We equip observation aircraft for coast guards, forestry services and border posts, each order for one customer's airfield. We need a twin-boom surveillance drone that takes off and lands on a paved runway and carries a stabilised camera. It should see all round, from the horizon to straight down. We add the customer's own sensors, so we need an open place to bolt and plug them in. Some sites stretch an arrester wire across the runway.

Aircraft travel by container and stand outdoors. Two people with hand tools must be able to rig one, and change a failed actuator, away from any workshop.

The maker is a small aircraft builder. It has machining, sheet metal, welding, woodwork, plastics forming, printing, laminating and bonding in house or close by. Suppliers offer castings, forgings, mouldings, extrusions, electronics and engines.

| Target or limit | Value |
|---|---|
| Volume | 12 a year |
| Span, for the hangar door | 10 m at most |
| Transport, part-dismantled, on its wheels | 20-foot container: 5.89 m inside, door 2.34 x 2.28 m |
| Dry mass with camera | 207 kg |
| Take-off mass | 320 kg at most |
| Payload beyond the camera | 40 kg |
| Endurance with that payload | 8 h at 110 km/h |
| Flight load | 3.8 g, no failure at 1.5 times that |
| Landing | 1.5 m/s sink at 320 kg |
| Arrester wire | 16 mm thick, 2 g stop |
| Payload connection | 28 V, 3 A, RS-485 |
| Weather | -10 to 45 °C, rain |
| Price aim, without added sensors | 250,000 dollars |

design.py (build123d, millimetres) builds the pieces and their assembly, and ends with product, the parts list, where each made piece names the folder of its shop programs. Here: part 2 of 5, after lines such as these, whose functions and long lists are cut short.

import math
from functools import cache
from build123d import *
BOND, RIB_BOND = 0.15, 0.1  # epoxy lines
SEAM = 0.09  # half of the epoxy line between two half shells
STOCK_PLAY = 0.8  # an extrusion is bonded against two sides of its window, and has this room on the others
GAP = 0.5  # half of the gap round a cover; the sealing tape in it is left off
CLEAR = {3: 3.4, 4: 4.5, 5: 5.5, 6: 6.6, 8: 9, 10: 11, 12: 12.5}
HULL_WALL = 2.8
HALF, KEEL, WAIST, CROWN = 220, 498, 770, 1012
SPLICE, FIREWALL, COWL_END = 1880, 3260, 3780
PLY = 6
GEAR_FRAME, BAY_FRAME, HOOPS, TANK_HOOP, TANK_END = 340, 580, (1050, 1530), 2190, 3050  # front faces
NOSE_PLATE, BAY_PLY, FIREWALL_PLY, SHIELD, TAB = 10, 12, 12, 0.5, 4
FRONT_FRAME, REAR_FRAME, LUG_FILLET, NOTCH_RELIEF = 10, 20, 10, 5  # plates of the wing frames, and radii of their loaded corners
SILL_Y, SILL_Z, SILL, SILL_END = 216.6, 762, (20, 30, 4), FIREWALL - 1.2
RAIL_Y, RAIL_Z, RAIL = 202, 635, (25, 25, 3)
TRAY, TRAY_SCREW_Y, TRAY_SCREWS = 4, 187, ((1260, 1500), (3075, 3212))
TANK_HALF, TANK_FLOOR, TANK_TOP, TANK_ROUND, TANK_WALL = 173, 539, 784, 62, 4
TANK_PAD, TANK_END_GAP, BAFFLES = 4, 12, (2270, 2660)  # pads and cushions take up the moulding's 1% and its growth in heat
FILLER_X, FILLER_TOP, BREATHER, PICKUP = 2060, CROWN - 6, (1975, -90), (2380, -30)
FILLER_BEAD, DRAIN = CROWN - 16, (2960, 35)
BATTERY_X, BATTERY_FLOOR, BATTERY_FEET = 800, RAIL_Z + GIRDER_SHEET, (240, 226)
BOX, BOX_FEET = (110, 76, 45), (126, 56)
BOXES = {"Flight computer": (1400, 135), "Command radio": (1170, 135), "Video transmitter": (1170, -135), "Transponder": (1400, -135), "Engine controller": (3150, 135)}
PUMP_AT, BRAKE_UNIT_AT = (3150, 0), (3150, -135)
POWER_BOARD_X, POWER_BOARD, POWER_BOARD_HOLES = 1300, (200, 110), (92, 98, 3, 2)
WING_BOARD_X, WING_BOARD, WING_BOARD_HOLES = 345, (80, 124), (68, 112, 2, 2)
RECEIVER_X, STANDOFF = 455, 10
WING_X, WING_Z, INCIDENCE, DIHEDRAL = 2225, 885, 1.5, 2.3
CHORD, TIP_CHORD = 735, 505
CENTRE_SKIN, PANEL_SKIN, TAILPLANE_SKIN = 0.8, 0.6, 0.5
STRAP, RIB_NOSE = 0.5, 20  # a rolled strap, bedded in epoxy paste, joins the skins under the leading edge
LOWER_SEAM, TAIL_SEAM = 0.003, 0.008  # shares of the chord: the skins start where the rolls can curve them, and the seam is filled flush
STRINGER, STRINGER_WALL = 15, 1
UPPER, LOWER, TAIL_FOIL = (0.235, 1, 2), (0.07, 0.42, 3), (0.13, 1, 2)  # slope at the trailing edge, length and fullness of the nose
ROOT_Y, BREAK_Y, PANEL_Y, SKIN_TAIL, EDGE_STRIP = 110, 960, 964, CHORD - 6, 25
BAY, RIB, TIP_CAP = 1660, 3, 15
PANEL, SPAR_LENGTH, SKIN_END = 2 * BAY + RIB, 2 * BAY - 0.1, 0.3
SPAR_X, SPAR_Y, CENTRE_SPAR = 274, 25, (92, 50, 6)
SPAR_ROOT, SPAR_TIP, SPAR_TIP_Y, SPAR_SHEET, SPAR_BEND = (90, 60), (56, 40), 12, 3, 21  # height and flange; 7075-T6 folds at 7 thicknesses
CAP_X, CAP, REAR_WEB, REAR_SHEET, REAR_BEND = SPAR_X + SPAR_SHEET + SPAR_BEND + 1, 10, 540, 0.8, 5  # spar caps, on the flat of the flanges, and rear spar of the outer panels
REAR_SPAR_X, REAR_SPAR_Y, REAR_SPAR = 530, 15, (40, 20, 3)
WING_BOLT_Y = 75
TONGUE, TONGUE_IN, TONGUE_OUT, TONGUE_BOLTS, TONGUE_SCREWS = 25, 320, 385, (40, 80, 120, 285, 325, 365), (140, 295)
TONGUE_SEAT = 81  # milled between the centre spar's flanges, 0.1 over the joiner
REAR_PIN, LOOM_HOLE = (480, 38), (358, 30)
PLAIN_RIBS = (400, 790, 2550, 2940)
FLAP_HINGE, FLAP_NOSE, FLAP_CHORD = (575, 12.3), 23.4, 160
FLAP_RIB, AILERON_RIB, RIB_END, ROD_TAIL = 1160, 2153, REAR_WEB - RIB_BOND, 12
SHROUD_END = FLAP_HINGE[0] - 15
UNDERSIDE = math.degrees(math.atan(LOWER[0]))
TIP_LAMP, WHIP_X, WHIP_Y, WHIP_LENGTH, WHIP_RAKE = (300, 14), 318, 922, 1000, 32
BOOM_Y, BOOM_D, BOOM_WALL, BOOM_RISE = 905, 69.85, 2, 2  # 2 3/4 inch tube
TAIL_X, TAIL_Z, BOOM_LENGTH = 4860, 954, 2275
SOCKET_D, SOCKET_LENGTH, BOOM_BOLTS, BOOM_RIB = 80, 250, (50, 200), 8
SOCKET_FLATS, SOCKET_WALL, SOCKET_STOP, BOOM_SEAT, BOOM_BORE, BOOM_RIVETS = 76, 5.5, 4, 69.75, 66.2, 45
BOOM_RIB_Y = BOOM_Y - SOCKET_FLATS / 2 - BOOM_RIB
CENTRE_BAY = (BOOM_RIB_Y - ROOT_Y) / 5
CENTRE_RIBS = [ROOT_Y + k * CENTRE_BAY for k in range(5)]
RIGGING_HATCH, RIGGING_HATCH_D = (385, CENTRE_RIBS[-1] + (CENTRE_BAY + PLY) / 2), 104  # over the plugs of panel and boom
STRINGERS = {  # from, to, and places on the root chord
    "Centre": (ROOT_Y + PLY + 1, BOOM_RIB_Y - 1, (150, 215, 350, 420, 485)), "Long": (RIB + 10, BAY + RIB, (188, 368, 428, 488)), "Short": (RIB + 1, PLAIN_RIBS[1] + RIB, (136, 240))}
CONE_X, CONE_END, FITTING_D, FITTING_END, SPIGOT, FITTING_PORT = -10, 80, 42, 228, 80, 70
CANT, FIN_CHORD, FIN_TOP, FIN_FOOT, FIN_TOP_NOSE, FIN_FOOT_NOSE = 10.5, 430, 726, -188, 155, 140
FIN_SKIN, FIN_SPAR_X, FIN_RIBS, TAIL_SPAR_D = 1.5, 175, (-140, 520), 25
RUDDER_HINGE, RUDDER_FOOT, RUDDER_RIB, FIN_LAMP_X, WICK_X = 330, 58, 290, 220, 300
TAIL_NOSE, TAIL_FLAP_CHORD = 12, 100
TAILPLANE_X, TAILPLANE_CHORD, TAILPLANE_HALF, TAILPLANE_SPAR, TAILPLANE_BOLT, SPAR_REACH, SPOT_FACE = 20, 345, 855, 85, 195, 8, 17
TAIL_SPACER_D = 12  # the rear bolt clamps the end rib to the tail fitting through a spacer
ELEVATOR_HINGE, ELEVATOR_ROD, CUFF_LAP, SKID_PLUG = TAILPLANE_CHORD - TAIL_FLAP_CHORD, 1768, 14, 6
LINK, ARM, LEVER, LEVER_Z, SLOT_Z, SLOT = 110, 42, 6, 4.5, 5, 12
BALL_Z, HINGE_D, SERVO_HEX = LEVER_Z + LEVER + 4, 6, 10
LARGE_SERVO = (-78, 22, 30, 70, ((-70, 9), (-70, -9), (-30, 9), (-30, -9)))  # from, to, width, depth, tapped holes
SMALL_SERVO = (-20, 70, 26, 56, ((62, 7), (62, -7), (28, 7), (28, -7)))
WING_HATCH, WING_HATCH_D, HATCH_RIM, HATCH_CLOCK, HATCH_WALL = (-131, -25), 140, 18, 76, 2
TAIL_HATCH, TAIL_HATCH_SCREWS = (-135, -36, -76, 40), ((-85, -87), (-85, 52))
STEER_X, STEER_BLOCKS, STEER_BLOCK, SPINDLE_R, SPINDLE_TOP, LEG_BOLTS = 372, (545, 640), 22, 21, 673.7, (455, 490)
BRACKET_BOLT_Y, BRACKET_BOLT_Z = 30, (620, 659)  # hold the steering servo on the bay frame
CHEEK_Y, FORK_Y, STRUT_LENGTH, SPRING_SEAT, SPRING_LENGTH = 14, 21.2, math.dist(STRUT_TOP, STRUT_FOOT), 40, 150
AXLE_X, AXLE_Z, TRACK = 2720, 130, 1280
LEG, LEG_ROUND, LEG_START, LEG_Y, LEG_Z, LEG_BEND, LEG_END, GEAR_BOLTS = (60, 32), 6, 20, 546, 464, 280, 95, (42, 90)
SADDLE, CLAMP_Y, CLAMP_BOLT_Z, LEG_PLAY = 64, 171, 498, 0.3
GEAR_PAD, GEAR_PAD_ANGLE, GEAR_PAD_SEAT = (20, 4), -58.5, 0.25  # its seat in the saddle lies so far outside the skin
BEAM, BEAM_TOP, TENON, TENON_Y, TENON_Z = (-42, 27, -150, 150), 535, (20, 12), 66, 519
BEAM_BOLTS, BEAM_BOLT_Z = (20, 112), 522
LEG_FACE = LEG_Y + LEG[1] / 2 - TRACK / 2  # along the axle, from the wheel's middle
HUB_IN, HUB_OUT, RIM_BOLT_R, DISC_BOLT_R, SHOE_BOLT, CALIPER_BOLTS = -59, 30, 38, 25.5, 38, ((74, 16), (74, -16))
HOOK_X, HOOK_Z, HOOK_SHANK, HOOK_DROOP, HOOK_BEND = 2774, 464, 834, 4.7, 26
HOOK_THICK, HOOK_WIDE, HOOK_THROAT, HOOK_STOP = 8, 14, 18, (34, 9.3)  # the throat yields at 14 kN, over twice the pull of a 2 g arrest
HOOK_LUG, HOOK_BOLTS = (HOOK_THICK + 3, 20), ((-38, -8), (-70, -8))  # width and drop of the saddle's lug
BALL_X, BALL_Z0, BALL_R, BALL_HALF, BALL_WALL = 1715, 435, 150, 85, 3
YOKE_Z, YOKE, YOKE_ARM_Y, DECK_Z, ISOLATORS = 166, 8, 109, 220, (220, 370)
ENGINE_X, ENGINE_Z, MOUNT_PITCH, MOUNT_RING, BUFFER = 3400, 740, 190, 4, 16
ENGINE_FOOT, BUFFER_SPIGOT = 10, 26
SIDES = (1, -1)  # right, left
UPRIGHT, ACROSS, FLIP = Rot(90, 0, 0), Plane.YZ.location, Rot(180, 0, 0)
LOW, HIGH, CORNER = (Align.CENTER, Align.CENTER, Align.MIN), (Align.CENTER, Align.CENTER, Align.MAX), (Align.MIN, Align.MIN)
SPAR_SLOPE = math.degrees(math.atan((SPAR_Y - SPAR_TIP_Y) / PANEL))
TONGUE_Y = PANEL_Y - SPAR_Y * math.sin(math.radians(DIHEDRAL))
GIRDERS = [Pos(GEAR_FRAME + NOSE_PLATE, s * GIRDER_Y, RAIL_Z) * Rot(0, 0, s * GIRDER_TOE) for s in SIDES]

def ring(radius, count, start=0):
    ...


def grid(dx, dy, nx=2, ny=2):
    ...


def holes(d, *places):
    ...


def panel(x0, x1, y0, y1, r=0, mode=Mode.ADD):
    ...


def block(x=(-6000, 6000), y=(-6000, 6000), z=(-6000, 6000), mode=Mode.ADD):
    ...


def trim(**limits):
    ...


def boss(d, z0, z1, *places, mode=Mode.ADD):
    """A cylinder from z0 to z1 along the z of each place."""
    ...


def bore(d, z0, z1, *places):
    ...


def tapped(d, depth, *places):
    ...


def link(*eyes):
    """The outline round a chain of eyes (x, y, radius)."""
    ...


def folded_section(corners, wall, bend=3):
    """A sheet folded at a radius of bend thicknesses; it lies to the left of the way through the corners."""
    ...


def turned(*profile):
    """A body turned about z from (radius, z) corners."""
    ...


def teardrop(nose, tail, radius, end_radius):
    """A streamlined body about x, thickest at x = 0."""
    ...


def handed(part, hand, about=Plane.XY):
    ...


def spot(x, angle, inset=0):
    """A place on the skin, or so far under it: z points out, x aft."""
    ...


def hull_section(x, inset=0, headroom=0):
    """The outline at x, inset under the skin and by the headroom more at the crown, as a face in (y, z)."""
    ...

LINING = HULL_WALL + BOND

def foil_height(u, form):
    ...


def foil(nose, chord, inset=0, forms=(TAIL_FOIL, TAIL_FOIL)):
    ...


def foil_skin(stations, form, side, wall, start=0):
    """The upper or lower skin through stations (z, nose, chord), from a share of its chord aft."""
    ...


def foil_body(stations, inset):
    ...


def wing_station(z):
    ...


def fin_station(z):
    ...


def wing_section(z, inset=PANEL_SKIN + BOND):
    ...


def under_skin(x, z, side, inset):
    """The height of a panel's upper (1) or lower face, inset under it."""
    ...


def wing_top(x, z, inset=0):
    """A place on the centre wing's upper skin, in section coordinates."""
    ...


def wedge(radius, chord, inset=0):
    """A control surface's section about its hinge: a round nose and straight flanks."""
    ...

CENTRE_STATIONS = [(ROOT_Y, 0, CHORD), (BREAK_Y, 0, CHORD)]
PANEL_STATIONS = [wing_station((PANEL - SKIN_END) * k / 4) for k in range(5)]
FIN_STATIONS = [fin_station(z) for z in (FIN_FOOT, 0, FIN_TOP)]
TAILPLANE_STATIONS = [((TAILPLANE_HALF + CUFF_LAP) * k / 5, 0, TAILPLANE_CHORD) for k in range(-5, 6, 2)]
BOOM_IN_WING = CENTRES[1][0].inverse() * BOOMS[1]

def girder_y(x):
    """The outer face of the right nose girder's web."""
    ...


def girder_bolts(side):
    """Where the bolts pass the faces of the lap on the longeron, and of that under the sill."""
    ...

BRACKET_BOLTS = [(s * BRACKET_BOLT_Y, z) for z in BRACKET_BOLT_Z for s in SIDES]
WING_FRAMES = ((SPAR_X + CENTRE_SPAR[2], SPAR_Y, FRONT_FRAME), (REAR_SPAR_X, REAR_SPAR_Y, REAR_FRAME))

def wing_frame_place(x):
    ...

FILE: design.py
def make_rail(side):
    width, height, wall = RAIL
    with BuildPart() as rail:
        with BuildSketch(Plane.YZ.offset(HOOPS[0])):
            Rectangle(width, wall, align=CORNER)
            Rectangle(wall, height, align=CORNER)
        extrude(amount=SILL_END - HOOPS[0])
        bore(4.1, 0, wall, *[(p.X, RAIL_Y - p.Y) for p in ((GIRDERS[0] * bolt).position for bolt in girder_bolts(1)[:3])])
        bore(8.7, 0, wall, *[(x, RAIL_Y - TRAY_SCREW_Y) for tray in TRAY_SCREWS for x in tray])
        bore(CLEAR[6], 0, wall, *[(BALL_X + s * ISOLATORS[0] / 2, RAIL_Y - ISOLATORS[1] / 2) for s in SIDES])
    return handed(rail.part, side, Plane((0, 0, 0), z_dir=(0, 1, -1)))


def box_feet(*places):
    return [(x + dx, y + dy) for x, y in places for dx, dy in grid(*BOX_FEET)]


def tray_screws(*trays):
    return [(x, s * TRAY_SCREW_Y) for k in trays for x in TRAY_SCREWS[k] for s in SIDES]


def make_battery_tray():
    with BuildPart() as tray:
        with BuildSketch():
            edge = [(x, girder_y(x) - 7) for x in (BAY_FRAME + BAY_PLY + 8, HOOPS[0] - 1)]  # goes in behind the heads of the bracket bolts
            Polygon(*[(x, -y) for x, y in edge], *edge[::-1], align=None)
            holes(8.7, *[(BATTERY_X + x, y) for x, y in grid(*BATTERY_FEET)])
            holes(90, (BATTERY_X - 70, 0), (BATTERY_X + 70, 0))
            holes(40, (1005, -60))
        extrude(amount=TRAY)
    return tray.part


def make_avionics_tray():
    with BuildPart() as tray:
        with BuildSketch():
            panel(HOOPS[0] + PLY + 0.2, HOOPS[1] - 0.2, -194, 194, 4)
            holes(4, *box_feet(*list(BOXES.values())[:4]))
            holes(4.2, *[(POWER_BOARD_X + x, y) for x, y in grid(*POWER_BOARD_HOLES)])
            holes(44, (1285, -135), (1285, 135))
            holes(CLEAR[6], *tray_screws(0))
            holes(64, *[(POWER_BOARD_X + x, 0) for x in (-46, 46, 150)], *list(BOXES.values())[:4:3])
            for s in SIDES:  # clear of the girders' laps
                panel(HOOPS[0], 1150, *sorted((s * 168.5, s * 220)), 4, Mode.SUBTRACT)
        extrude(amount=TRAY)
    return tray.part


def make_rear_tray():
    with BuildPart() as tray:
        with BuildSketch():
            panel(TANK_END + PLY + 4, FIREWALL - 38, -194, 194, 4)
            holes(4, *box_feet(BOXES["Engine controller"], PUMP_AT, BRAKE_UNIT_AT))
            holes(30, (PUMP_AT[0], 68), (PUMP_AT[0], -68))
            holes(CLEAR[6], *tray_screws(1))
            holes(24, *[(FIREWALL - 34, s * MOUNT_PITCH / 2) for s in SIDES])  # room for the engine mount's nuts
        extrude(amount=TRAY)
    return tray.part


def tank_body(inset=0):
    with BuildPart() as body:
        block((SPLICE + PLY + TANK_END_GAP + inset, TANK_END - TANK_END_GAP - inset), (inset - TANK_HALF, TANK_HALF - inset), (TANK_FLOOR + inset, TANK_TOP - inset))
        fillet(body.edges(), TANK_ROUND - inset)
        boss(70 - 2 * inset, TANK_TOP - 20, FILLER_TOP - inset, (FILLER_X, 0))
        neck = body.edges().filter_by(GeomType.CIRCLE).filter_by(lambda e: abs(e.radius - 35 + inset) < 0.01).sort_by(Axis.Z)
        fillet(neck[0], 8 + inset)
        fillet(body.edges().sort_by(Axis.Z)[-1], 8 - inset)
        with BuildSketch(Plane.XZ):  # a bead carries the filler's seal
            panel(FILLER_X + 10, FILLER_X + 52 - inset, FILLER_BEAD - 26 + inset, FILLER_BEAD - inset, 8 - inset)
        revolve(axis=Axis((FILLER_X, 0, 0), (0, 0, 1)))
        neck = body.edges().filter_by(GeomType.CIRCLE).filter_by(lambda e: abs(e.radius - 35 + inset) < 0.01)
        fillet(neck.filter_by_position(Axis.Z, FILLER_BEAD - 27, FILLER_BEAD + 1), 1.5 + inset)
        for x in BAFFLES:  # hollow walls across the tank, open to the fuel above and below
            for y, width in ((-TANK_HALF - 1, 24), (0, 12), (TANK_HALF + 1, 24)):
                with BuildSketch(Plane.XZ.offset(y)), Locations((x, TANK_FLOOR + 110)):
                    SlotCenterToCenter(120, width + 2 * inset, rotation=90)
            loft(ruled=True, mode=Mode.SUBTRACT)
            fillet(body.edges().filter_by(lambda e: all(abs(v.X - x) < 20 and abs(v.Y) > TANK_HALF - 20 for v in e.vertices())), 7 - inset)
    return body.part


def make_tank():  # 84 litres, about the balance point
    with BuildPart() as tank:
        add(tank_body())
        add(tank_body(TANK_WALL), mode=Mode.SUBTRACT)
        bore(44, FILLER_TOP - 10, FILLER_TOP, (FILLER_X, 0))
        bore(16, TANK_TOP - 10, TANK_TOP, BREATHER)
        bore(98, TANK_TOP - 10, TANK_TOP, PICKUP)
        bore(12, TANK_FLOOR, TANK_FLOOR + 10, DRAIN)
    return tank.part


def make_pad(length, width, thickness):
    with BuildPart() as pad:
        with BuildSketch():
            RectangleRounded(length, width, 4)
        extrude(amount=thickness)
    return pad.part


PADS = {"Tank pad": (24, 100, TANK_PAD), "Tank cushion": (110, 200, TANK_END_GAP + 4)}


# ---------------------------------------------------------------- wing
def boom_notch(side):
    """Where the boom and its socket break through the upper or lower skin, in (x, span)."""
    with BuildSketch() as notch:
        panel(620 if side > 0 else BOOM_IN_WING.position.X - 1, CHORD + 20, BOOM_Y - 37.5, BOOM_Y + 37.5, 0 if side > 0 else 4)
        if side > 0:
            with Locations((620, BOOM_Y)):
                Ellipse(112, 37.5)
    return notch.sketch


def wing_skin(stations, side, wall):
    return foil_skin(stations, UPPER, 1, wall) if side > 0 else foil_skin(stations, LOWER, -1, wall, LOWER_SEAM)


def flap_rigs():
    return [Pos(*FLAP_HINGE, rib) * Rot(0, 0, UNDERSIDE) for rib in (FLAP_RIB, AILERON_RIB)]


def horn_notches():
    bore(20, 10, 40, *[rig * Pos(-17, 0, LEVER_Z + LEVER / 2) * UPRIGHT for rig in flap_rigs()])


def rigging_hatch(inset=0, hand=1):
    """Its middle on the centre wing's lower skin, or so far under it; z points out."""
    x, z = RIGGING_HATCH
    return Pos(x, under_skin(x, 0, -1, 0), hand * z) * Rot(0, 0, UNDERSIDE) * UPRIGHT * Pos(0, 0, -inset) * Rot(0, 0, 45)


def hatch_screws(d):
    return ring((d + HATCH_RIM) / 2, 4)


def make_centre_skin(side, hand):
    with BuildPart() as skin:
        add(wing_skin(CENTRE_STATIONS, side, CENTRE_SKIN))
        trim(x=(-10, SKIN_TAIL))
        extrude(Plane.XZ * boom_notch(side), 100, both=True, mode=Mode.SUBTRACT)
        if side > 0:
            bore(18, 60, 100, *[Pos(SPAR_X - TONGUE / 2, 0, TONGUE_Y - z) * Rot(-90, 0, 0) for z in TONGUE_SCREWS])
            bore(CLEAR[12], -5, 5, wing_top(WHIP_X, WHIP_Y))
        else:
            bore(RIGGING_HATCH_D, -3, 1, rigging_hatch())
            bore(CLEAR[4], -3, 1, *[rigging_hatch() * Pos(*p) for p in hatch_screws(RIGGING_HATCH_D)])
    return handed(skin.part, hand)


def make_panel_skin(side, hand):
    with BuildPart() as skin:
        add(wing_skin(PANEL_STATIONS, side, PANEL_SKIN))
        trim(x=(-10, SHROUD_END))
        if side < 0:
            bore(CLEAR[4], -3, 1, *[rig * p for rig in flap_rigs() for p in hatch_spots("wing")])
            bore(WING_HATCH_D, 10, 40, *[rig * Pos(WING_HATCH[0], 0, WING_HATCH[1]) * UPRIGHT for rig in flap_rigs()])
            horn_notches()
    return handed(skin.part, hand)


def stringer_point(kind, x, z, hand=1):
    """The heel of the stringer that starts at x; on a panel it follows the taper."""
    station = 0 if kind == "Centre" else z
    _, nose, chord = wing_station(station)
    x = nose + x * chord / CHORD
    return Vector(x, under_skin(x, station, 1, (CENTRE_SKIN if kind == "Centre" else PANEL_SKIN) + 0.1), hand * z)


def stringer_places(kind, hand):
    places = []
    for x in STRINGERS[kind][2]:
        start, end = [stringer_point(kind, x, z, hand) for z in STRINGERS[kind][:2]]
        along, ahead = (end - start).normalized() * hand, stringer_point(kind, x - STRINGER, STRINGERS[kind][0], hand) - start
        places.append(Plane((start + end) / 2, ahead - along * ahead.dot(along), along).location)
    return places


def stringer_notches(kind, z):
    start, end, places = STRINGERS[kind]
    for heel in (stringer_point(kind, x, z) for x in places if start < z < end):
        panel(heel.X - STRINGER - 1, heel.X + 4, heel.Y - STRINGER - 1, 200, 1.5, Mode.SUBTRACT)


def make_stringer(kind):
    with BuildPart() as stringer:
        with BuildSketch():
            Rectangle(STRINGER, STRINGER_WALL, align=CORNER)
            Rectangle(STRINGER_WALL, STRINGER, align=CORNER)
        extrude(amount=(STRINGERS[kind][1] - STRINGERS[kind][0]) / 2, both=True)
    return stringer.part


def edge_strip_section():
    return [(x, under_skin(x, 0, side, CENTRE_SKIN + BOND)) for side in (-1, 1) for x in (SKIN_TAIL - 4, SKIN_TAIL - 4 - EDGE_STRIP)[::side]]


def make_edge_strip():
    with BuildPart() as strip:
        with BuildSketch():
            Polygon(*edge_strip_section(), align=None)
        extrude(amount=(BOOM_RIB_Y - ROOT_Y) / 2, both=True)
    return strip.part


def make_shear_web(x):  # joins a centre spar's back to both skins, from rib to rib
    with BuildPart() as web:
        with BuildSketch():
            half = (CENTRE_BAY - PLY) / 2 - BOND
            panel(-half, half, *[under_skin(x + PLY, 0, side, CENTRE_SKIN + 0.1) for side in (-1, 1)])
        extrude(amount=PLY / 2, both=True)
    return web.part


def channel(height, flange, wall):
    """An extruded channel with its back on the x axis."""
    panel(-height / 2, height / 2, 0, flange)
    panel(wall - height / 2, height / 2 - wall, wall, flange, mode=Mode.SUBTRACT)


def make_centre_spar():
    with BuildPart() as spar:
        with BuildSketch():
            channel(*CENTRE_SPAR)
        extrude(amount=BREAK_Y - 2, both=True)
        with BuildSketch(Plane.XZ.offset(-CENTRE_SPAR[2])):
            for s in SIDES:
                panel(-TONGUE_SEAT / 2, TONGUE_SEAT / 2, *sorted((s * (TONGUE_Y - TONGUE_IN - 12), s * (BREAK_Y + 20))), 10)
        extrude(amount=-CENTRE_SPAR[1], mode=Mode.SUBTRACT)
        bore(10.2, -CENTRE_SPAR[2], 0, *[Pos(0, 0, s * WING_BOLT_Y) * UPRIGHT for s in SIDES])
        bore(10.2, 0, 50, *[Pos(0, CENTRE_SPAR[2] + TONGUE / 2, s * (TONGUE_Y - z)) * ACROSS for s in SIDES for z in TONGUE_SCREWS])
    return spar.part


def make_centre_rear_spar():
    with BuildPart() as spar:
        with BuildSketch():
            channel(*REAR_SPAR)
        extrude(amount=BOOM_Y - SOCKET_FLATS / 2 - 0.5, both=True)
        bore(10.2, -REAR_SPAR[2], 0, *[Pos(0, 0, s * WING_BOLT_Y) * UPRIGHT for s in SIDES])
    return spar.part


REAR_SPAR_ENDS = (RIB + BOND, 2 * BAY - BOND)


def rear_spar_section(z):
    middle, inset = (REAR_WEB + SHROUD_END) / 2 + 2, PANEL_SKIN + BOND
    top = [(x, under_skin(middle, z, 1, inset + 0.1) + under_skin(x, BAY, 1, 0) - under_skin(middle, BAY, 1, 0)) for x in (SHROUD_END, REAR_WEB)]
    return top + [(x, under_skin(x, z, -1, inset)) for x in (REAR_WEB, SHROUD_END)]


def make_panel_rear_spar(hand):  # shuts the torsion box ahead of flap and aileron
    with BuildPart() as spar:
        for z in REAR_SPAR_ENDS:
            with BuildSketch(Plane.XY.offset(z)):
                add(folded_section(rear_spar_section(z), REAR_SHEET, REAR_BEND))
        loft(ruled=True)
        for z in (FLAP_RIB, BAY, AILERON_RIB):  # for the hinge lugs
            block((REAR_WEB - 1, REAR_WEB + 2), (FLAP_HINGE[1] - 9.2, FLAP_HINGE[1] + 9.2), (z - 0.5, z + RIB + 0.5), Mode.SUBTRACT)
        horn_notches()
    return handed(spar.part, hand)


def spar_size(z):
    return [root + (tip - root) * z / PANEL for root, tip in zip(SPAR_ROOT, SPAR_TIP)]


def spar_outline(z, inset=0):
    height, flange = spar_size(z)
    with BuildSketch() as outline:
        panel(inset, flange + abs(inset), inset - height / 2, height / 2 - inset)
        fillet(outline.vertices().group_by(Axis.X)[0], SPAR_BEND + SPAR_SHEET - inset)
    return outline.sketch


def make_panel_spar():
    with BuildPart() as spar:
        for z in (0, SPAR_LENGTH):
            with BuildSketch(Plane.XY.offset(z)):
                add(spar_outline(z))
                add(spar_outline(z, SPAR_SHEET), mode=Mode.SUBTRACT)
        loft(ruled=True)
        bore(10.2, -1, SPAR_SHEET + 1, *[Pos(0, 0, z) * ACROSS for z in TONGUE_BOLTS])
    return spar.part


def spar_middle(z):
    return SPAR_Y + (SPAR_TIP_Y - SPAR_Y) * z / PANEL


def make_spar_cap(side):  # fills from the spar's flange to the skin, which is bedded on it in epoxy paste
    start, end = REAR_SPAR_ENDS
    with BuildPart() as cap:
        with BuildSketch():
            with BuildLine():
                crest = Spline(*[(z, min((under_skin(x, z, side, PANEL_SKIN + 0.1) for x in (CAP_X, CAP_X + CAP)), key=abs)) for z in (start + (end - start) * k / 16 for k in range(17))])
                Polyline(crest @ 1, *[(z, spar_middle(z) + side * (spar_size(z)[0] / 2 + BOND)) for z in (end, start)], crest @ 0)
            make_face()
        extrude(amount=CAP / 2, both=True)
    return cap.part


def tongue_bolts():
    return [ring(z, 1, DIHEDRAL - SPAR_SLOPE)[0] for z in TONGUE_BOLTS]


def make_tongue():  # bears on both flanges of the centre spar
    half = TONGUE_SEAT / 2 - 0.05
    rise = TONGUE_OUT * math.tan(math.radians(DIHEDRAL - SPAR_SLOPE))
    with BuildPart() as tongue:
        with BuildSketch() as outline:
            Polygon((-TONGUE_IN, -half), (10, -half), (TONGUE_OUT, rise - 22), (TONGUE_OUT, rise + 22), (10, half), (-TONGUE_IN, half), align=None)
            chamfer(outline.vertices().group_by(Axis.X)[0], 5)
            holes(44, *[(x - sum(TONGUE_SCREWS) / 2, 0) for x, _ in grid(62, 0, 2, 1)])
            holes(30, (-80, 0), *[ring(z, 1, DIHEDRAL - SPAR_SLOPE)[0] for z in (178, 228)])
            holes(10, *tongue_bolts())
        extrude(amount=TONGUE / 2, both=True)
        tapped(10, 22, *[Pos(-z, half, 0) * Rot(-90, 0, 0) for z in TONGUE_SCREWS])
    return tongue.part


def rear_spar_window():
    panel(REAR_SPAR_X - REAR_SPAR[1] - STOCK_PLAY, REAR_SPAR_X + 0.1, REAR_SPAR_Y - REAR_SPAR[0] / 2 - STOCK_PLAY, REAR_SPAR_Y + REAR_SPAR[0] / 2 + 0.1, mode=Mode.SUBTRACT)


def boom_bolts():
    return [tuple((BOOM_IN_WING * Pos(0, 0, z)).position)[:2] for z in BOOM_BOLTS]


def make_centre_rib(kind):  # "root", "plain", or the "inner" or "outer" cheek of a boom socket
    height, flange, wall = CENTRE_SPAR
    with BuildPart() as rib:
        with BuildSketch():
            add(wing_section(0, CENTRE_SKIN + BOND))
            panel(-10, RIB_NOSE, -100, 100, mode=Mode.SUBTRACT)
            panel(SPAR_X + wall - flange - STOCK_PLAY, SPAR_X + wall + 0.1, SPAR_Y - height / 2 - STOCK_PLAY, SPAR_Y + height / 2 + 0.1, mode=Mode.SUBTRACT)
            panel(60, 205, -15, 48, 30, Mode.SUBTRACT)
            if kind == "plain":
                panel(298, 375, -8, 46, 18, Mode.SUBTRACT)
                panel(395, 485, -4, 26, 14, Mode.SUBTRACT)
                stringer_notches("Centre", CENTRE_RIBS[1])
            else:
                panel(298, 375, 8, 58, 22, Mode.SUBTRACT)
            if kind == "outer":
                holes(10, REAR_PIN)
            else:
                rear_spar_window()
            if kind in ("inner", "outer"):
                holes(10, *boom_bolts())
            if kind == "root":
                panel(349.9, 430.1, -10.1, TRAY - 8.6, mode=Mode.SUBTRACT)
        extrude(amount=(BOOM_RIB if kind in ("inner", "outer") else PLY) / 2, both=True)
    return rib.part


def receiver_feet():
    return [(RECEIVER_X + y, x) for x, y in grid(*BOX_FEET)]


def make_wing_tray():
    with BuildPart() as tray:
        with BuildSketch():
            panel(295, 502, 0.1 - ROOT_Y, ROOT_Y - 0.1, 4)
            panel(350, 430, -ROOT_Y - PLY, ROOT_Y + PLY)
            holes(4.2, *[(WING_BOARD_X + x, y) for x, y in grid(*WING_BOARD_HOLES)])
            holes(4, *receiver_feet())
        extrude(amount=TRAY)
    return tray.part


def servo_holes(servo, place):
    holes(14, place * Pos(-LINK, 0))
    holes(CLEAR[4], *[place * Pos(x - LINK, y) for x, y in servo[4]])


def hinge_lug(x, y, nose):
    """Ends a rib ahead of the control surface, and carries it on to the hinge rod."""
    panel(x - nose - 3, 900, -100, 100, mode=Mode.SUBTRACT)
    add(link((x - nose - 10, y, 9), (x, y, 7)))
    holes(HINGE_D + 0.1, (x, y))


def make_nose_rib(z):
    nose = wing_station(z)[1]
    with BuildPart() as rib:
        with BuildSketch():
            add(wing_section(z + PLY / 2, PANEL_SKIN + RIB_BOND))
            panel(nose + RIB_NOSE, SPAR_X - RIB_BOND, -100, 100, mode=Mode.INTERSECT)
            if nose < 120:
                panel(nose + 50, SPAR_X - 35, -14, 38, 25, Mode.SUBTRACT)
            for kind in ("Long", "Short"):
                stringer_notches(kind, z)
        extrude(amount=PLY / 2, both=True)
    return rib.part


def make_panel_rib(z):
    nose, at_spar = wing_station(z)[1], Pos(SPAR_X, spar_middle(z))
    with BuildPart() as rib:
        with BuildSketch():
            add(wing_section(z + RIB, PANEL_SKIN + (RIB_BOND if z in PLAIN_RIBS else BOND)))
            panel(-10, CAP_X + CAP + 1 if 0 < z < SPAR_LENGTH else nose + RIB_NOSE - 5 * (z > 0), -100, 100, mode=Mode.SUBTRACT)
            if z in PLAIN_RIBS:
                panel(RIB_END, 900, -100, 100, mode=Mode.SUBTRACT)
            else:
                hinge_lug(*FLAP_HINGE, FLAP_HINGE[0] - RIB_END - 3)
            if z < SPAR_LENGTH:
                add(at_spar * spar_outline(z, -BOND), mode=Mode.SUBTRACT)
            if 0 < z < SPAR_LENGTH:  # a tongue fills the spar's channel
                add(at_spar * spar_outline(z, SPAR_SHEET + BOND))
            for kind in ("Long", "Short"):
                stringer_notches(kind, z)
            holes(26, LOOM_HOLE)
            if z in (FLAP_RIB, AILERON_RIB):
                rig = Pos(*FLAP_HINGE) * Rot(0, 0, UNDERSIDE)
                servo_holes(LARGE_SERVO, rig)
                with Locations(rig * Pos(WING_HATCH[0], -FLAP_NOSE)):  # seat of the hatch ring
                    Rectangle(WING_HATCH_D + 2 * HATCH_RIM - 4, 2 * (PANEL_SKIN + TAB + 0.2), mode=Mode.SUBTRACT)
            elif z == 2 * BAY:
                holes(3, *TIP_SCREWS)
                holes(24, TIP_LAMP)
            else:
                panel(390, 462, -4, 26, 14, Mode.SUBTRACT)
            if z == 0:
                panel(50, SPAR_X - 45, -14, 38, 25, Mode.SUBTRACT)
                panel(SPAR_X - TONGUE - 0.5, SPAR_X + 30, SPAR_Y - 41.5, SPAR_Y + 41.5, mode=Mode.SUBTRACT)
                holes(10.3, REAR_PIN)
        extrude(amount=(PLY if z in PLAIN_RIBS else RIB) / 2, both=True)
    return rib.part


TIP_SCREWS = ((255, 5), (410, 20), (490, 16))


def make_tip_cap(hand):
    with BuildPart() as cap:
        with BuildSketch():
            add(wing_section(PANEL, 0))
            panel(CHORD - 6, 900, -50, 50, mode=Mode.SUBTRACT)
            holes(CLEAR[3], *TIP_SCREWS)
            holes(12, TIP_LAMP)
        extrude(amount=TIP_CAP)
        bore(6.5, TIP_CAP - 5, TIP_CAP, *TIP_SCREWS)
    return handed(cap.part, hand)


def make_rear_pin():
    return turned((0, -BOOM_RIB), (4.5, -BOOM_RIB), (4.98, 0.5 - BOOM_RIB), (4.98, 0), (8, 0), (8, 10.5), (5, 10.5), (5, 21), (3.5, 24), (0, 24))


def make_tube(d, wall, length):
    with BuildPart() as tube:
        with BuildSketch():
            Circle(d / 2)
            Circle(d / 2 - wall, mode=Mode.SUBTRACT)
        extrude(amount=length)
    return tube.part


TUBES = {  # diameter, wall, length
    "Fin spar": (TAIL_SPAR_D, 2, FIN_RIBS[1] - FIN_RIBS[0] + 10),
    "Tailplane spar": (TAIL_SPAR_D, 2, 2 * (BOOM_Y + SPAR_REACH)),
    "Wing hinge rod": (HINGE_D, 1, PANEL + ROD_TAIL - 0.3),  # captive between tip cap and boom rib
    "Rudder hinge rod": (HINGE_D, 1, FIN_TOP - FIN_FOOT - SKID_PLUG - 0.5),  # captive between skid and cap
    "Elevator hinge rod": (HINGE_D, 1, ELEVATOR_ROD),  # captive between the fins
    "Mount tube": (20, 3, ENGINE_X - BUFFER - 2 * MOUNT_RING - FIREWALL + GAP),
}


def boom_rivets():
    return [Rot(0, 0, a) * Pos(BOOM_D / 2, 0, BOOM_LENGTH - BOOM_RIVETS) * ACROSS for a in range(0, 360, 90)]

def make_boom():  # ground 0.06 under its socket, and honed for the bond to the tail fitting
    with BuildPart() as boom:
        boss(BOOM_SEAT - 0.06, SOCKET_STOP, SOCKET_LENGTH + 2)
        boss(BOOM_D, SOCKET_LENGTH + 2, BOOM_LENGTH)
        bore(BOOM_D - 2 * BOOM_WALL, 0, BOOM_LENGTH)
        bore(BOOM_BORE, BOOM_LENGTH - SPIGOT - 2, BOOM_LENGTH)
        bore(10, -BOOM_D, BOOM_D, *[Pos(0, 0, z) * ACROSS for z in BOOM_BOLTS])
        bore(4.1, -5, 1, *boom_rivets())
    return boom.part


def make_boom_socket():  # its flats are bonded to both boom ribs, and the boom stops where the honed bore ends
    seat, rough = BOOM_SEAT / 2, SOCKET_D / 2 - SOCKET_WALL
    with BuildPart() as socket:
        add(turned((rough, 0), (SOCKET_D / 2, 0), (SOCKET_D / 2, SOCKET_LENGTH), (seat + 1, SOCKET_LENGTH), (seat, SOCKET_LENGTH - 1), (seat, SOCKET_STOP), (rough, SOCKET_STOP)))
        trim(x=(-SOCKET_FLATS / 2, SOCKET_FLATS / 2))
        bore(10, -SOCKET_D, SOCKET_D, *[Pos(0, 0, z) * ACROSS for z in BOOM_BOLTS])
    return socket.part


def make_boom_nut():
    with BuildPart() as nut:
        with BuildSketch():
            panel(-12, 30, -9, 9, 3)
            holes(8, (0, 0))
        extrude(amount=4, both=True)
    return nut.part


def make_boom_fairing():
    with BuildPart() as fairing:
        with Locations(Pos(0, 0, -BOOM_Y) * BOOM_IN_WING * Rot(0, -90, 0) * Pos(-6, 0, 0)):
            add(teardrop(230, 5.5, SOCKET_D / 2, SOCKET_D / 2 - 0.1))
        trim(y=(-100, -15))
        extrude(wing_section(0, -BOND), 60, both=True, mode=Mode.SUBTRACT)
    return fairing.part


def tail_station(surface, z):
    """The section of the "fin" or "tailplane" at z from its servo's rib, about the hinge."""
    chord = fin_station(RUDDER_RIB + z)[2] if surface == "fin" else TAILPLANE_CHORD
    return z, TAIL_FLAP_CHORD - chord, chord


def hatch_spots(surface, inset=0, hand=1):
    """The places of a servo hatch's screws on the skin, or so far under it; z points out."""
    if surface == "wing":
        return [Pos(WING_HATCH[0] + x, inset - FLAP_NOSE, hand * (WING_HATCH[1] + z)) * UPRIGHT for x, z in ring((WING_HATCH_D + HATCH_RIM) / 2, 4, HATCH_CLOCK)]

    def skin(x, z):
        _, nose, chord = tail_station(surface, z)
        return Vector(x, -chord * foil_height((x - nose) / chord, TAIL_FOIL), hand * z)

    places = []
    for x, z in TAIL_HATCH_SCREWS:
        aft, along = skin(x + 1, z) - skin(x - 1, z), skin(x, z + hand) - skin(x, z - hand)
        places.append(Plane(skin(x, z), aft, aft.cross(along)).location * Pos(0, 0, -inset))
    return places


def make_blister(surface, hand=1):
    """The hatch and fairing over a servo on the "wing", "fin" or "tailplane", about the hinge."""
    stations, (x0, x1, z0, z1) = [tail_station(surface, z) for z in (-150, 150)], TAIL_HATCH
    with BuildPart() as blister:
        if surface == "wing":
            boss(WING_HATCH_D + 2 * HATCH_RIM, 0, 0.1 + HATCH_WALL, Pos(WING_HATCH[0], -FLAP_NOSE, WING_HATCH[1]) * UPRIGHT)
        else:
            with BuildSketch(Plane.XZ):
                panel(x0 - 10, x1 + 10, z0 - 20, z1 + 21, 12)
            extrude(amount=40)
            add(foil_body(stations, -0.1 - HATCH_WALL), mode=Mode.INTERSECT)
        block(x=(-LINK, 0), z=(-17, 35), mode=Mode.SUBTRACT)  # lets the pushrod through
        with Locations((-LINK - 8, -22, 9)):
            add(teardrop(79, 62, 34, 30))
            add(teardrop(76, 63, 31, 27), mode=Mode.SUBTRACT)
        trim(y=(-100, -FLAP_NOSE - 0.1 if surface == "wing" else -5))
        if surface != "wing":
            add(foil_body(stations, -0.1), mode=Mode.SUBTRACT)
        bore(CLEAR[4], -1, 4, *hatch_spots(surface))
    return handed(blister.part, hand)


def make_hatch_ring(d):
    with BuildPart() as frame:
        with BuildSketch():
            Circle(d / 2 + HATCH_RIM)
            holes(d, (0, 0))
            holes(4, *hatch_screws(d))
        extrude(amount=-TAB)
    return frame.part


def make_rigging_cover():
    with BuildPart() as cover:
        with BuildSketch():
            Circle(RIGGING_HATCH_D / 2 + HATCH_RIM)
            holes(CLEAR[4], *hatch_screws(RIGGING_HATCH_D))
        extrude(amount=CENTRE_SKIN)
    return cover.part


def make_nut_pad():
    with BuildPart() as pad:
        with BuildSketch():
            RectangleRounded(24, 18, 3)
            holes(4, (0, 0))
        extrude(amount=-TAB)
    return pad.part


# ---------------------------------------------------------------- control surfaces and their levers
def hinge_slot():
    with BuildSketch() as slot:
        panel(-40, 17, -SLOT / 2, SLOT / 2, 3.5)
    return slot.sketch


def surface_flank(form):
    """The lean and the length of a flank, up to where the two meet."""
    radius, chord, wall, _ = form
    lean = math.asin(radius / chord)
    return lean, ((radius - wall) * math.cos(lean) - SEAM) / math.sin(lean)


def make_surface_skin(form, span):  # one sheet, closed at the trailing edge
    radius, chord, wall, _ = form
    lean, flank = surface_flank(form)
    with BuildPart() as skin:
        with BuildSketch(Plane.XY.offset(span[0])):
            add(wedge(radius, chord))
            add(wedge(radius, chord, wall), mode=Mode.SUBTRACT)
            panel(-50, radius * math.sin(lean) + flank * math.cos(lean), -50, 50, mode=Mode.INTERSECT)
        extrude(amount=span[1] - span[0])
        extrude(Plane.XZ * hinge_slot(), 50, both=True, mode=Mode.SUBTRACT)
    return skin.part


def former_places(form, span):
    """From the middle hinge's slot toward each end."""
    return [math.copysign(z, end) for end in span for z in range(form[3], round(abs(end)) - form[3] // 2, form[3])]


def make_former(form):
    radius, chord, wall, _ = form
    with BuildPart() as former:
        with BuildSketch():
            add(wedge(radius, chord, wall + BOND))
            panel(0.82 * chord, 200, -50, 50, mode=Mode.SUBTRACT)
            holes(HINGE_D + 4, (0, 0))
        extrude(amount=PLY / 2, both=True)
    return former.part


def make_surface_rib(form, horn=None):
    """horn: the direction of the horn from the chord, if the rib has one."""
    radius, chord, wall, _ = form
    with BuildPart() as rib:
        with BuildSketch():
            add(wedge(radius, chord, wall + 0.1))
            panel(0.68 * chord, 200, -50, 50, mode=Mode.SUBTRACT)
            if horn is not None:
                add(link((0, 0, 10), (*ring(ARM, 1, horn)[0], 7)))
                holes(5.1, *ring(ARM, 1, horn))
            holes(8, (0, 0))
            holes(round(0.85 * radius), (round(1.7 * radius), 0))
        extrude(amount=LEVER / 2, both=True)
    return rib.part


def make_servo_arm():
    with BuildPart() as arm:
        with BuildSketch():
            add(link((0, 0, 10), (0, -ARM, 7)))
            holes(5.1, (0, -ARM))
            RegularPolygon(SERVO_HEX / 2 - 0.01, 6, major_radius=False, mode=Mode.SUBTRACT)  # 0.02 tight on the servo's hexagon
        extrude(amount=LEVER / 2, both=True)
    return arm.part


# ---------------------------------------------------------------- tail
def along_tailplane(x):
    """A place on the boom's axis in a fin's coordinates; its z points outboard along the tailplane."""
    return Pos(x, 0, 0) * Rot(-90 - CANT, 0, 0)


TAIL_SCREWS = [along_tailplane(TAILPLANE_X + x) for x in (TAILPLANE_SPAR, TAILPLANE_BOLT)]
SPIGOT_R = BOOM_BORE / 2 - BOND
FITTING_OUTSIDE = [(SPIGOT_R - 1, CONE_X - SPIGOT), (SPIGOT_R, CONE_X - SPIGOT + 1), (SPIGOT_R, CONE_X), (BOOM_D / 2, CONE_X), (FITTING_D / 2, CONE_END), (FITTING_D / 2, FITTING_END - 1), (FITTING_D / 2 - 1, FITTING_END)]
FITTING_INSIDE = [(0, CONE_END + 7.5), (12.5, CONE_END), (12.5, CONE_X), (29, CONE_X - 20), (29, CONE_X - SPIGOT)]


def fitting_blank():
    return ACROSS * turned(*FITTING_OUTSIDE, (0, FITTING_END), *FITTING_INSIDE)


def make_tail_fitting(hand):
    with BuildPart() as fitting:
        add(fitting_blank())
        bore(TAIL_SPAR_D + 0.1, -30, 30, (FIN_SPAR_X, 0))
        bore(TAIL_SPAR_D + 0.1, -30, SPAR_REACH, TAIL_SCREWS[0])
        bore(TAIL_SPACER_D + 0.1, -30, -SPOT_FACE, TAIL_SCREWS[1])
        bore(CLEAR[6], -30, 30, *TAIL_SCREWS)
        bore(11, SPOT_FACE, 30, *TAIL_SCREWS)
        bore(14, 0, 30, (FITTING_PORT, 0))
        bore(4.1, -40, 40, *[along_tailplane(CONE_X - BOOM_RIVETS) * Rot(a, 0, 0) for a in (0, 90)])
        bore(14, -30, 0, along_tailplane(FITTING_PORT))
    return handed(fitting.part, hand)


def servo_openings(*hinge):
    with Locations(hinge):
        panel(*TAIL_HATCH, 10)
        panel(-23, 23, RIB, SLOT, 3.5)


def fin_cuts(side):
    """What is routed from a fin's outer (1) or inner skin, in (x, span)."""
    with BuildSketch() as cuts:
        with BuildLine():
            Spline((-8, 36), (20, 31.5), (44, 22), (62, 11), (70, 0), (62, -11), (44, -22), (20, -31.5), (-8, -36))
            Line((-8, -36), (-8, 36))
        make_face()
        panel(RUDDER_HINGE - 9, FIN_CHORD + 20, RUDDER_FOOT, FIN_TOP + 20, 3.5)
        if side < 0:
            servo_openings(RUDDER_HINGE, RUDDER_RIB)
    return cuts.sketch


def make_fin_skin(side, hand):
    with BuildPart() as skin:
        add(foil_skin(FIN_STATIONS, TAIL_FOIL, side, FIN_SKIN))
        trim(y=(side * SEAM, side * 200))
        trim(z=(FIN_FOOT + SKIN_END, FIN_TOP - SKIN_END))
        extrude(Plane.XZ * fin_cuts(side), 50, both=True, mode=Mode.SUBTRACT)
        if side > 0:
            bore(12, 0, 40, *TAIL_SCREWS)
        else:
            bore(26, -40, 0, TAIL_SCREWS[0])
            bore(14, -40, 0, TAIL_SCREWS[1], along_tailplane(FITTING_PORT))
            bore(CLEAR[4], -3, 1, *[Pos(RUDDER_HINGE, 0, RUDDER_RIB) * p for p in hatch_spots("fin")])
    return handed(skin.part, hand)


def make_fin_rib(z):
    with BuildPart() as rib:
        with BuildSketch():
            add(foil(*fin_station(z + RIB * (z > 0))[1:], FIN_SKIN + BOND))
            if z <= RUDDER_FOOT:
                holes(HINGE_D + (0.1 if z > 0 else 1), (RUDDER_HINGE, 0))
            if z == RUDDER_FOOT:
                holes(22, (FITTING_PORT + 15, 0), (235, 0))
            if z == RUDDER_RIB:
                hinge_lug(RUDDER_HINGE, 0, TAIL_NOSE)
                servo_holes(SMALL_SERVO, Pos(RUDDER_HINGE, 0))
                holes(22, (135, 0))
            if z == FIN_RIBS[1]:
                panel(RUDDER_HINGE - TAIL_NOSE - 3, 900, -50, 50, mode=Mode.SUBTRACT)
            if z in FIN_RIBS or z > FIN_RIBS[1]:
                holes(18, (FIN_LAMP_X, 0))
            if z > FIN_RIBS[1]:
                hinge_lug(RUDDER_HINGE, 0, TAIL_NOSE)
                holes(3, *FIN_CAP_SCREWS)
            else:
                holes(TAIL_SPAR_D + 0.2, (FIN_SPAR_X, 0))
        extrude(amount=RIB / 2, both=True)
    return rib.part


FIN_CAP_SCREWS = ((185, 0), (285, 0))


def make_fin_cap():
    with BuildPart() as cap:
        with BuildSketch():
            add(foil(*fin_station(FIN_TOP)[1:]))
            panel(FIN_CHORD - 6, 900, -50, 50, mode=Mode.SUBTRACT)
            holes(CLEAR[3], *FIN_CAP_SCREWS)
            holes(12, (FIN_LAMP_X, 0))
        extrude(amount=8)
    return cap.part


def make_fin_skid():
    with BuildPart() as skid:
        with BuildSketch():
            add(foil(*fin_station(FIN_FOOT)[1:], -5))
        extrude(amount=-10)
        with BuildSketch():
            add(foil(*fin_station(FIN_FOOT)[1:], FIN_SKIN + BOND))
        extrude(amount=SKID_PLUG)
        bore(5.1, -10, SKID_PLUG, (WICK_X, 0))
    return skid.part


def tailplane_cuts(side):
    """The elevator's bay, and in the lower skin the openings for servo and horn, in (x, span)."""
    with BuildSketch() as cuts:
        panel(ELEVATOR_HINGE - 9, TAILPLANE_CHORD + 20, -TAILPLANE_HALF, TAILPLANE_HALF, 3.5)
        if side < 0:
            servo_openings(ELEVATOR_HINGE, -SLOT_Z)
            panel(ELEVATOR_HINGE + TAIL_HATCH[1], ELEVATOR_HINGE, RIB - SLOT_Z, SLOT - SLOT_Z)
    return cuts.sketch


def make_tailplane_skin(side):
    with BuildPart() as skin:
        add(foil_skin(TAILPLANE_STATIONS, TAIL_FOIL, side, TAILPLANE_SKIN, TAIL_SEAM))
        trim(x=(-10, TAILPLANE_CHORD - 8))
        extrude(Plane.XZ * tailplane_cuts(side), 50, both=True, mode=Mode.SUBTRACT)
        if side < 0:
            bore(CLEAR[4], -3, 1, *[Pos(ELEVATOR_HINGE, 0, -SLOT_Z) * p for p in hatch_spots("tailplane")])
    return skin.part


def make_tailplane_rib(kind):  # "servo", "plain" or "end"
    with BuildPart() as rib:
        with BuildSketch():
            add(foil(0, TAILPLANE_CHORD, TAILPLANE_SKIN + BOND))
            panel(-10, RIB_NOSE, -50, 50, mode=Mode.SUBTRACT)
            if kind == "plain":
                panel(ELEVATOR_HINGE - TAIL_NOSE - 3, 900, -50, 50, mode=Mode.SUBTRACT)
                panel(115, 190, -9, 9, 8, Mode.SUBTRACT)
            else:
                hinge_lug(ELEVATOR_HINGE, 0, TAIL_NOSE)
            holes(TAIL_SPAR_D + 0.2, (TAILPLANE_SPAR, 0))
            holes(18, (FITTING_PORT - TAILPLANE_X, 0))
            if kind == "servo":
                servo_holes(SMALL_SERVO, Pos(ELEVATOR_HINGE, 0))
            if kind == "end":
                holes(8.7, (TAILPLANE_BOLT, 0))
        extrude(amount=RIB / 2, both=True)
    return rib.part


def make_tailplane_cuff(hand):
    to_fin = Pos(-TAILPLANE_X, 0, BOOM_Y) * along_tailplane(0).inverse()
    with BuildPart() as cuff:
        for start, inset in ((0.1, TAILPLANE_SKIN + BOND), (CUFF_LAP + SKIN_END, 0)):  # the spigot in the skins, and the cuff
            with BuildSketch(Plane.XY.offset(TAILPLANE_HALF + start)):
                add(foil(0, TAILPLANE_CHORD, inset))
                panel(TAILPLANE_CHORD - 8, 900, -50, 50, mode=Mode.SUBTRACT)
                holes(TAIL_SPAR_D + 0.3, (TAILPLANE_SPAR, 0))
                holes(18, (FITTING_PORT - TAILPLANE_X, 0))
                holes(TAIL_SPACER_D + 0.3, (TAILPLANE_BOLT, 0))
                holes(7, (ELEVATOR_HINGE, 0))
                panel(106, 182, -14, 14, 10, Mode.SUBTRACT)
            extrude(amount=BOOM_Y - TAILPLANE_HALF - start - 5)
        add(to_fin * foil_body(FIN_STATIONS, -0.3), mode=Mode.SUBTRACT)
        with Locations(to_fin * Pos(CONE_X, 0, 0) * ACROSS):
            Cone(BOOM_D / 2 + 0.3, FITTING_D / 2 + 0.3, CONE_END - CONE_X, align=LOW, mode=Mode.SUBTRACT)
    return handed(cuff.part, hand, Plane.XZ)


def make_sleeve(outside, inside, length):
    return turned((inside / 2, 0), (outside / 2 - 0.3, 0), (outside / 2, 0.3), (outside / 2, length - 0.3), (outside / 2 - 0.3, length), (inside / 2, length))


SLEEVES = {  # outside, bore, length
    "Spar plug": (20.9, 6, 18),
    "Tailplane spacer": (TAIL_SPACER_D, 6.2, BOOM_Y - SPOT_FACE - TAILPLANE_HALF),
    "Hub spacer": (26, 20.2, HUB_OUT - HUB_IN - 24),
    "Nose hub spacer": (16.5, 12.2, 16),
    "Fork spacer": (16.5, 12.2, FORK_Y - 16),
    "Knee sleeve": (16, 12.2, 2 * FORK_Y),
    "Steering collar": (35, 25, 10),
    "Hook stop": (10, 6.2, HOOK_LUG[0]),
    "Buffer sleeve": (16, 8.2, 2 * BUFFER + ENGINE_FOOT),
}
RINGS = {"Gear spacer": (20, 4.25, 3), "Pivot spacer": (18, 3.8, 3)}  # diameter, wall, thickness


# ---------------------------------------------------------------- main gear
TENON_X, TENON_LENGTH = round((wing_frame_place(WING_FRAMES[0][0]) * Pos(0, TENON_Z)).position.X) - 1 - AXLE_X, FRONT_FRAME + 2.5


def beam_bolts():
    return [wing_frame_place(REAR_SPAR_X) * Pos(s * y, BEAM_BOLT_Z) for s in SIDES for y in BEAM_BOLTS]


def beam_plan():
    with BuildSketch() as plan:
        panel(*BEAM)
        for s in SIDES:
            panel(TENON_X, 0, s * TENON_Y - TENON[0] / 2, s * TENON_Y + TENON[0] / 2)
        fillet(plan.vertices().filter_by(lambda v: abs(v.X - BEAM[0]) < 0.1 and abs(v.Y) < BEAM[3] - 1), 9)
    return plan.sketch


def gear_pads(inset=0):
    """The middles of the two seats in the saddle, or places so far above them; z points out."""
    return [spot(AXLE_X, a, inset - GEAR_PAD_SEAT) for a in (GEAR_PAD_ANGLE, 180 - GEAR_PAD_ANGLE)]


def gear_pad_flats(inset):
    """The same places in (y, z)."""
    return [Pos(p.origin.Y, p.origin.Z) * Rot(0, 0, math.degrees(math.atan2(p.z_dir.Y, -p.z_dir.Z))) for p in map(Plane, gear_pads(inset))]


def make_gear_pad():  # stands in the belly skin, and takes the thrust of a leg's root into the end of the beam
    return make_rod(*GEAR_PAD)


def beam_section():
    with BuildSketch() as section:
        add(hull_section(AXLE_X, LINING))
        with Locations(*gear_pad_flats(0)):
            Rectangle(3 * GEAR_PAD[0], 2 * GEAR_PAD[1], mode=Mode.SUBTRACT)
    return section.sketch


def make_gear_beam():  # bolted to the rear wing frame; its arms carry the moment of braking to the front wing frame
    with BuildPart() as beam:
        extrude(Pos(0, 0, KEEL) * beam_plan(), BEAM_TOP - KEEL)
        extrude(Plane.YZ.offset(TENON_X - 10) * beam_section(), 300, (1, 0, 0), mode=Mode.INTERSECT)
        for s in SIDES:
            block(x=(TENON_X - 1, TENON_X + TENON_LENGTH), z=(TENON_Z + s * TENON[1] / 2, TENON_Z + s * 40), mode=Mode.SUBTRACT)
        bore(10, KEEL, BEAM_TOP, *[(0, s * y) for s in SIDES for y in GEAR_BOLTS])
        split(bisect_by=Plane(Pos(-AXLE_X, 0, 0) * wing_frame_place(REAR_SPAR_X)), keep=Keep.BOTTOM)
        tapped(10, 18, *[Pos(-AXLE_X, 0, 0) * p for p in beam_bolts()])
    return beam.part


def gear_spacers():
    """They stand in the belly skin, so that the leg bolts clamp metal only."""
    middle = [spot(AXLE_X, a / 20, HULL_WALL / 2) for a in range(-1700, -1300)]
    right = [min(middle, key=lambda p: abs(p.position.Y - y)) * Pos(0, 0, -RINGS["Gear spacer"][2] / 2) for y in GEAR_BOLTS]
    return right + [Pos(2 * AXLE_X, 0, 0) * Rot(0, 0, 180) * p for p in right]


def make_gear_saddle():
    seat = LEG_Z + LEG[1] / 2
    with BuildPart() as saddle:
        with BuildSketch() as outline:
            panel(-CLAMP_Y - 21, CLAMP_Y + 21, seat, seat + 36)
            panel(-HOOK_LUG[0] / 2, HOOK_LUG[0] / 2, HOOK_Z - HOOK_LUG[1], seat)
            fillet(outline.vertices().filter_by(lambda v: abs(v.Y - seat) < 0.1 and abs(v.X) < LEG_START), 10.4)
            add(hull_section(AXLE_X, -BOND), mode=Mode.SUBTRACT)
            with Locations(*gear_pad_flats(10.5)):
                SlotCenterToCenter(GEAR_PAD[0] + 1, 21, mode=Mode.SUBTRACT)
            holes(CLEAR[8], (CLAMP_Y, CLAMP_BOLT_Z), (-CLAMP_Y, CLAMP_BOLT_Z))
        extrude(amount=SADDLE / 2, both=True)
        bore(CLEAR[10], -50, 0, *[Pos(s * y, seat, 0) * UPRIGHT for s in SIDES for y in GEAR_BOLTS])
        bore(CLEAR[6], -10, 10, *[Pos(0, HOOK_Z + y, HOOK_X - AXLE_X + x) * ACROSS for x, y in HOOK_BOLTS])
    return saddle.part


def make_leg_clamp():  # holds the leg fore and aft on the saddle
    floor = LEG_Z - LEG[1] / 2 - CLAMP_BOLT_Z
    with BuildPart() as clamp:
        with BuildSketch():
            panel(-50, 50, floor - 15, 14, 8)
            panel(-SADDLE / 2 - 0.05, SADDLE / 2 + 0.05, floor + LEG[1] - 7, 30, 6.5, Mode.SUBTRACT)
            panel(-LEG[0] / 2 - LEG_PLAY, LEG[0] / 2 + LEG_PLAY, floor, 20, mode=Mode.SUBTRACT)
            holes(13, *[(s * (SADDLE / 2 - 4), floor + 4) for s in SIDES])
        extrude(amount=20, both=True)
        bore(CLEAR[8], -60, 60, ACROSS)
    return clamp.part


def make_main_leg():  # milled from plate, as 7075-T6 of this depth cracks in a bend
    with BuildPart() as leg:
        with BuildLine():
            FilletPolyline((LEG_START, LEG_Z), (LEG_Y, LEG_Z), (LEG_Y, LEG_END), radius=LEG_BEND)
        with BuildSketch(Plane((LEG_START, LEG_Z, 0), (0, 0, 1), (1, 0, 0))):
            RectangleRounded(*LEG, LEG_ROUND)
        sweep()
        bore(CLEAR[10], -20, 20, *[Pos(y, LEG_Z, 0) * UPRIGHT for y in GEAR_BOLTS])
        bore(20.1, -20, 20, Pos(LEG_Y, AXLE_Z, 0) * ACROSS)
        bore(CLEAR[8], -20, 20, Pos(LEG_Y, AXLE_Z + SHOE_BOLT, 0) * ACROSS)
    return leg.part


def make_axle_shoe():
    with BuildPart() as shoe:
        with BuildSketch():
            panel(-40, 56, -37, 37, 5)
        extrude(amount=28)
        block(y=(-LEG[0] / 2 - 0.2, LEG[0] / 2 + 0.2), z=(8, 30), mode=Mode.SUBTRACT)
        bore(20.1, 0, 8)
        bore(CLEAR[8], 0, 8, (SHOE_BOLT, 0))
    return shoe.part


def make_caliper_plate():
    with BuildPart() as plate:
        with BuildSketch():
            add(link((0, SHOE_BOLT, 13), (0, 0, 26), (62, 0, 28)))
            holes(20.2, (0, 0))
            holes(8.2, (0, SHOE_BOLT))
            holes(CLEAR[6], *CALIPER_BOLTS)
        extrude(amount=2.5, both=True)
    return plate.part


def make_axle(stock=0):  # stock: what is left on the bearing seat for grinding
    inner, outer = LEG_FACE - LEG[1] - 4, HUB_OUT - 1
    return turned((0, inner - 26), (6.7, inner - 26), (8, inner - 24.7), (8, inner - 4), (6.6, inner - 4), (6.6, inner), (9.5, inner), (10, inner + 0.5), (10, LEG_FACE + 5), (13.5, LEG_FACE + 5),
                  (13.5, HUB_IN), (10 + stock, HUB_IN), (10 + stock, outer - 0.5 - stock), (9.5, outer), (6.6, outer), (6.6, outer + 4), (8, outer + 4), (8, outer + 21.7), (6.7, outer + 23), (0, outer + 23))


def make_wheel_hub():  # N7 seats for two 6004 bearings
    with BuildPart() as hub:
        add(turned((21.5, HUB_IN), (29.5, HUB_IN), (30, HUB_IN + 0.5), (30, -4), (50, -4), (50, 4), (30, 4), (30, HUB_OUT - 1), (29, HUB_OUT), (21.5, HUB_OUT),
                   (20.99, HUB_OUT - 0.5), (20.99, HUB_OUT - 12), (18.5, HUB_OUT - 12), (18.5, HUB_IN + 12), (20.99, HUB_IN + 12), (20.99, HUB_IN + 0.5)))
        bore(CLEAR[6], -4, 4, *ring(RIM_BOLT_R, 6))
        tapped(4, 10, *[Pos(x, y, HUB_IN) * FLIP for x, y in ring(DISC_BOLT_R, 4)])
    return hub.part


def make_rim_half():  # takes a 3.00-4 tyre
    with BuildPart() as rim:
        add(turned((30.1, 4), (50, 4), (50, 27.5), (61, 27.5), (61, 30), (60, 31), (47, 31), (46, 30), (46, 9), (30.1, 9)))
        bore(CLEAR[6], 4, 9, *ring(RIM_BOLT_R, 6))
        bore(9, -55, -40, Pos(0, 0, 18) * UPRIGHT)  # for the inner tube's valve
    return rim.part


def make_brake_disc():
    with BuildPart() as disc:
        with BuildSketch():
            Circle(62)
            holes(38, (0, 0))
            holes(CLEAR[4], *ring(DISC_BOLT_R, 4))
            holes(10, *ring(38, 12, 15))
        extrude(amount=3)
    return disc.part


def make_hook():
    along = Vector(1, 0).rotate(Axis.Z, -HOOK_DROOP)
    with BuildPart() as hook:
        with BuildSketch():
            with BuildLine():
                neck = Line(along * (HOOK_SHANK - 10), along * HOOK_SHANK)
                bend = JernArc(neck @ 1, along, HOOK_BEND, -165)
                PolarLine(bend @ 1, 42, direction=bend % 1)
                offset(amount=HOOK_THROAT / 2, side=Side.BOTH)
            make_face()
            edge = [(0, HOOK_WIDE / 2), (HOOK_SHANK - 90, HOOK_WIDE / 2), (HOOK_SHANK - 10, HOOK_THROAT / 2)]
            Polygon(*[(x, -y) for x, y in edge], *edge[::-1], rotation=-HOOK_DROOP, align=None)
            add(link((0, 0, 14), (0, -ARM, 7)))
            holes(12, (0, 0))
            holes(5.1, (0, -ARM))
        extrude(amount=HOOK_THICK / 2, both=True)
    return hook.part


def make_hook_cheek(servo):  # the cheek on the right runs on to carry the servo
    with BuildPart() as cheek:
        with BuildSketch():
            panel(LARGE_SERVO[0] - LINK if servo else HOOK_BOLTS[1][0] - 12, HOOK_STOP[0] + 12, -HOOK_LUG[1], 20, 5)
            panel(AXLE_X - HOOK_X - SADDLE / 2 - 4, AXLE_X - HOOK_X + SADDLE / 2 + 4, 5, 30, 4, Mode.SUBTRACT)
            holes(CLEAR[6], *HOOK_BOLTS)
            holes(10.1, (0, 0))
            holes(6.1, HOOK_STOP)
            if servo:
                servo_holes(LARGE_SERVO, Pos())
        extrude(amount=RIB)
    return cheek.part


# ---------------------------------------------------------------- nose gear
def make_steering_block():
    back = GEAR_FRAME + NOSE_PLATE - STEER_X
    with BuildPart() as pillow:
        with BuildSketch() as outline:
            Polygon((back, -40), (2, -36.5), (22, -14), (22, 14), (2, 36.5), (back, 40), align=None)
            fillet(outline.vertices().filter_by(lambda v: v.X > 0), 8)
            holes(28, (0, 0))
        extrude(amount=STEER_BLOCK)
        tapped(8, 18, *[Pos(back, s * 30, STEER_BLOCK / 2) * Rot(0, -90, 0) for s in SIDES])
    return pillow.part


SPINDLE_FLATS = (LEG_BOLTS[0] - 15, LEG_BOLTS[1] + 24)


def spindle_blank():
    foot, shoulder = SPINDLE_FLATS[0], STEER_BLOCKS[0] - 1.6
    return turned((0, foot), (SPINDLE_R - 1, foot), (SPINDLE_R, foot + 1), (SPINDLE_R, shoulder - 1), (SPINDLE_R - 1, shoulder), (12.47, shoulder), (12.47, SPINDLE_TOP - 0.5), (12, SPINDLE_TOP), (0, SPINDLE_TOP))


def make_spindle():
    with BuildPart() as spindle:
        add(spindle_blank())
        for s in SIDES:
            block(y=(s * CHEEK_Y, s * 30), z=SPINDLE_FLATS, mode=Mode.SUBTRACT)
        bore(8.2, -30, 30, *[Pos(0, 0, z) * UPRIGHT for z in LEG_BOLTS])
        tapped(5, 12, *[Pos(x, y, SPINDLE_TOP) for x, y in ring(7, 3, -90)])
    return spindle.part


def make_tiller():
    with BuildPart() as tiller:
        with BuildSketch():
            add(link((0, 0, 17), (0, -ARM, 7)))
            holes(5.1, (0, -ARM), *ring(7, 3, 90))
        extrude(amount=LEVER)
    return tiller.part


def make_steering_bracket():
    wall, shelf = STEER_X - BAY_FRAME, SPINDLE_TOP - LEVER_Z
    with BuildPart() as bracket:
        with BuildSketch(Plane.XZ) as section:
            panel(wall, -LINK + 28, 0, RIB)
            panel(wall, wall + RIB, BRACKET_BOLT_Z[0] - shelf - 10, RIB)
            fillet(section.vertices().sort_by_distance((wall + RIB, 0, 0))[0], 4)
            fillet(section.vertices().sort_by_distance((wall, RIB, 0))[0], 4 + RIB)
        extrude(amount=40, both=True)
        with BuildSketch():
            for s in SIDES:
                panel(-LINK - 45, 0, *sorted((s * 22, s * 60)), 10)
            servo_holes_at = [(x - LINK, y) for x, y in LARGE_SERVO[4]]
        extrude(amount=RIB, mode=Mode.SUBTRACT)
        bore(14, 0, RIB, (-LINK, 0))
        bore(CLEAR[4], 0, RIB, *servo_holes_at)
        bore(CLEAR[5], 0, RIB, *[Pos(wall, y, z - shelf) * ACROSS for y, z in BRACKET_BOLTS])
    return bracket.part
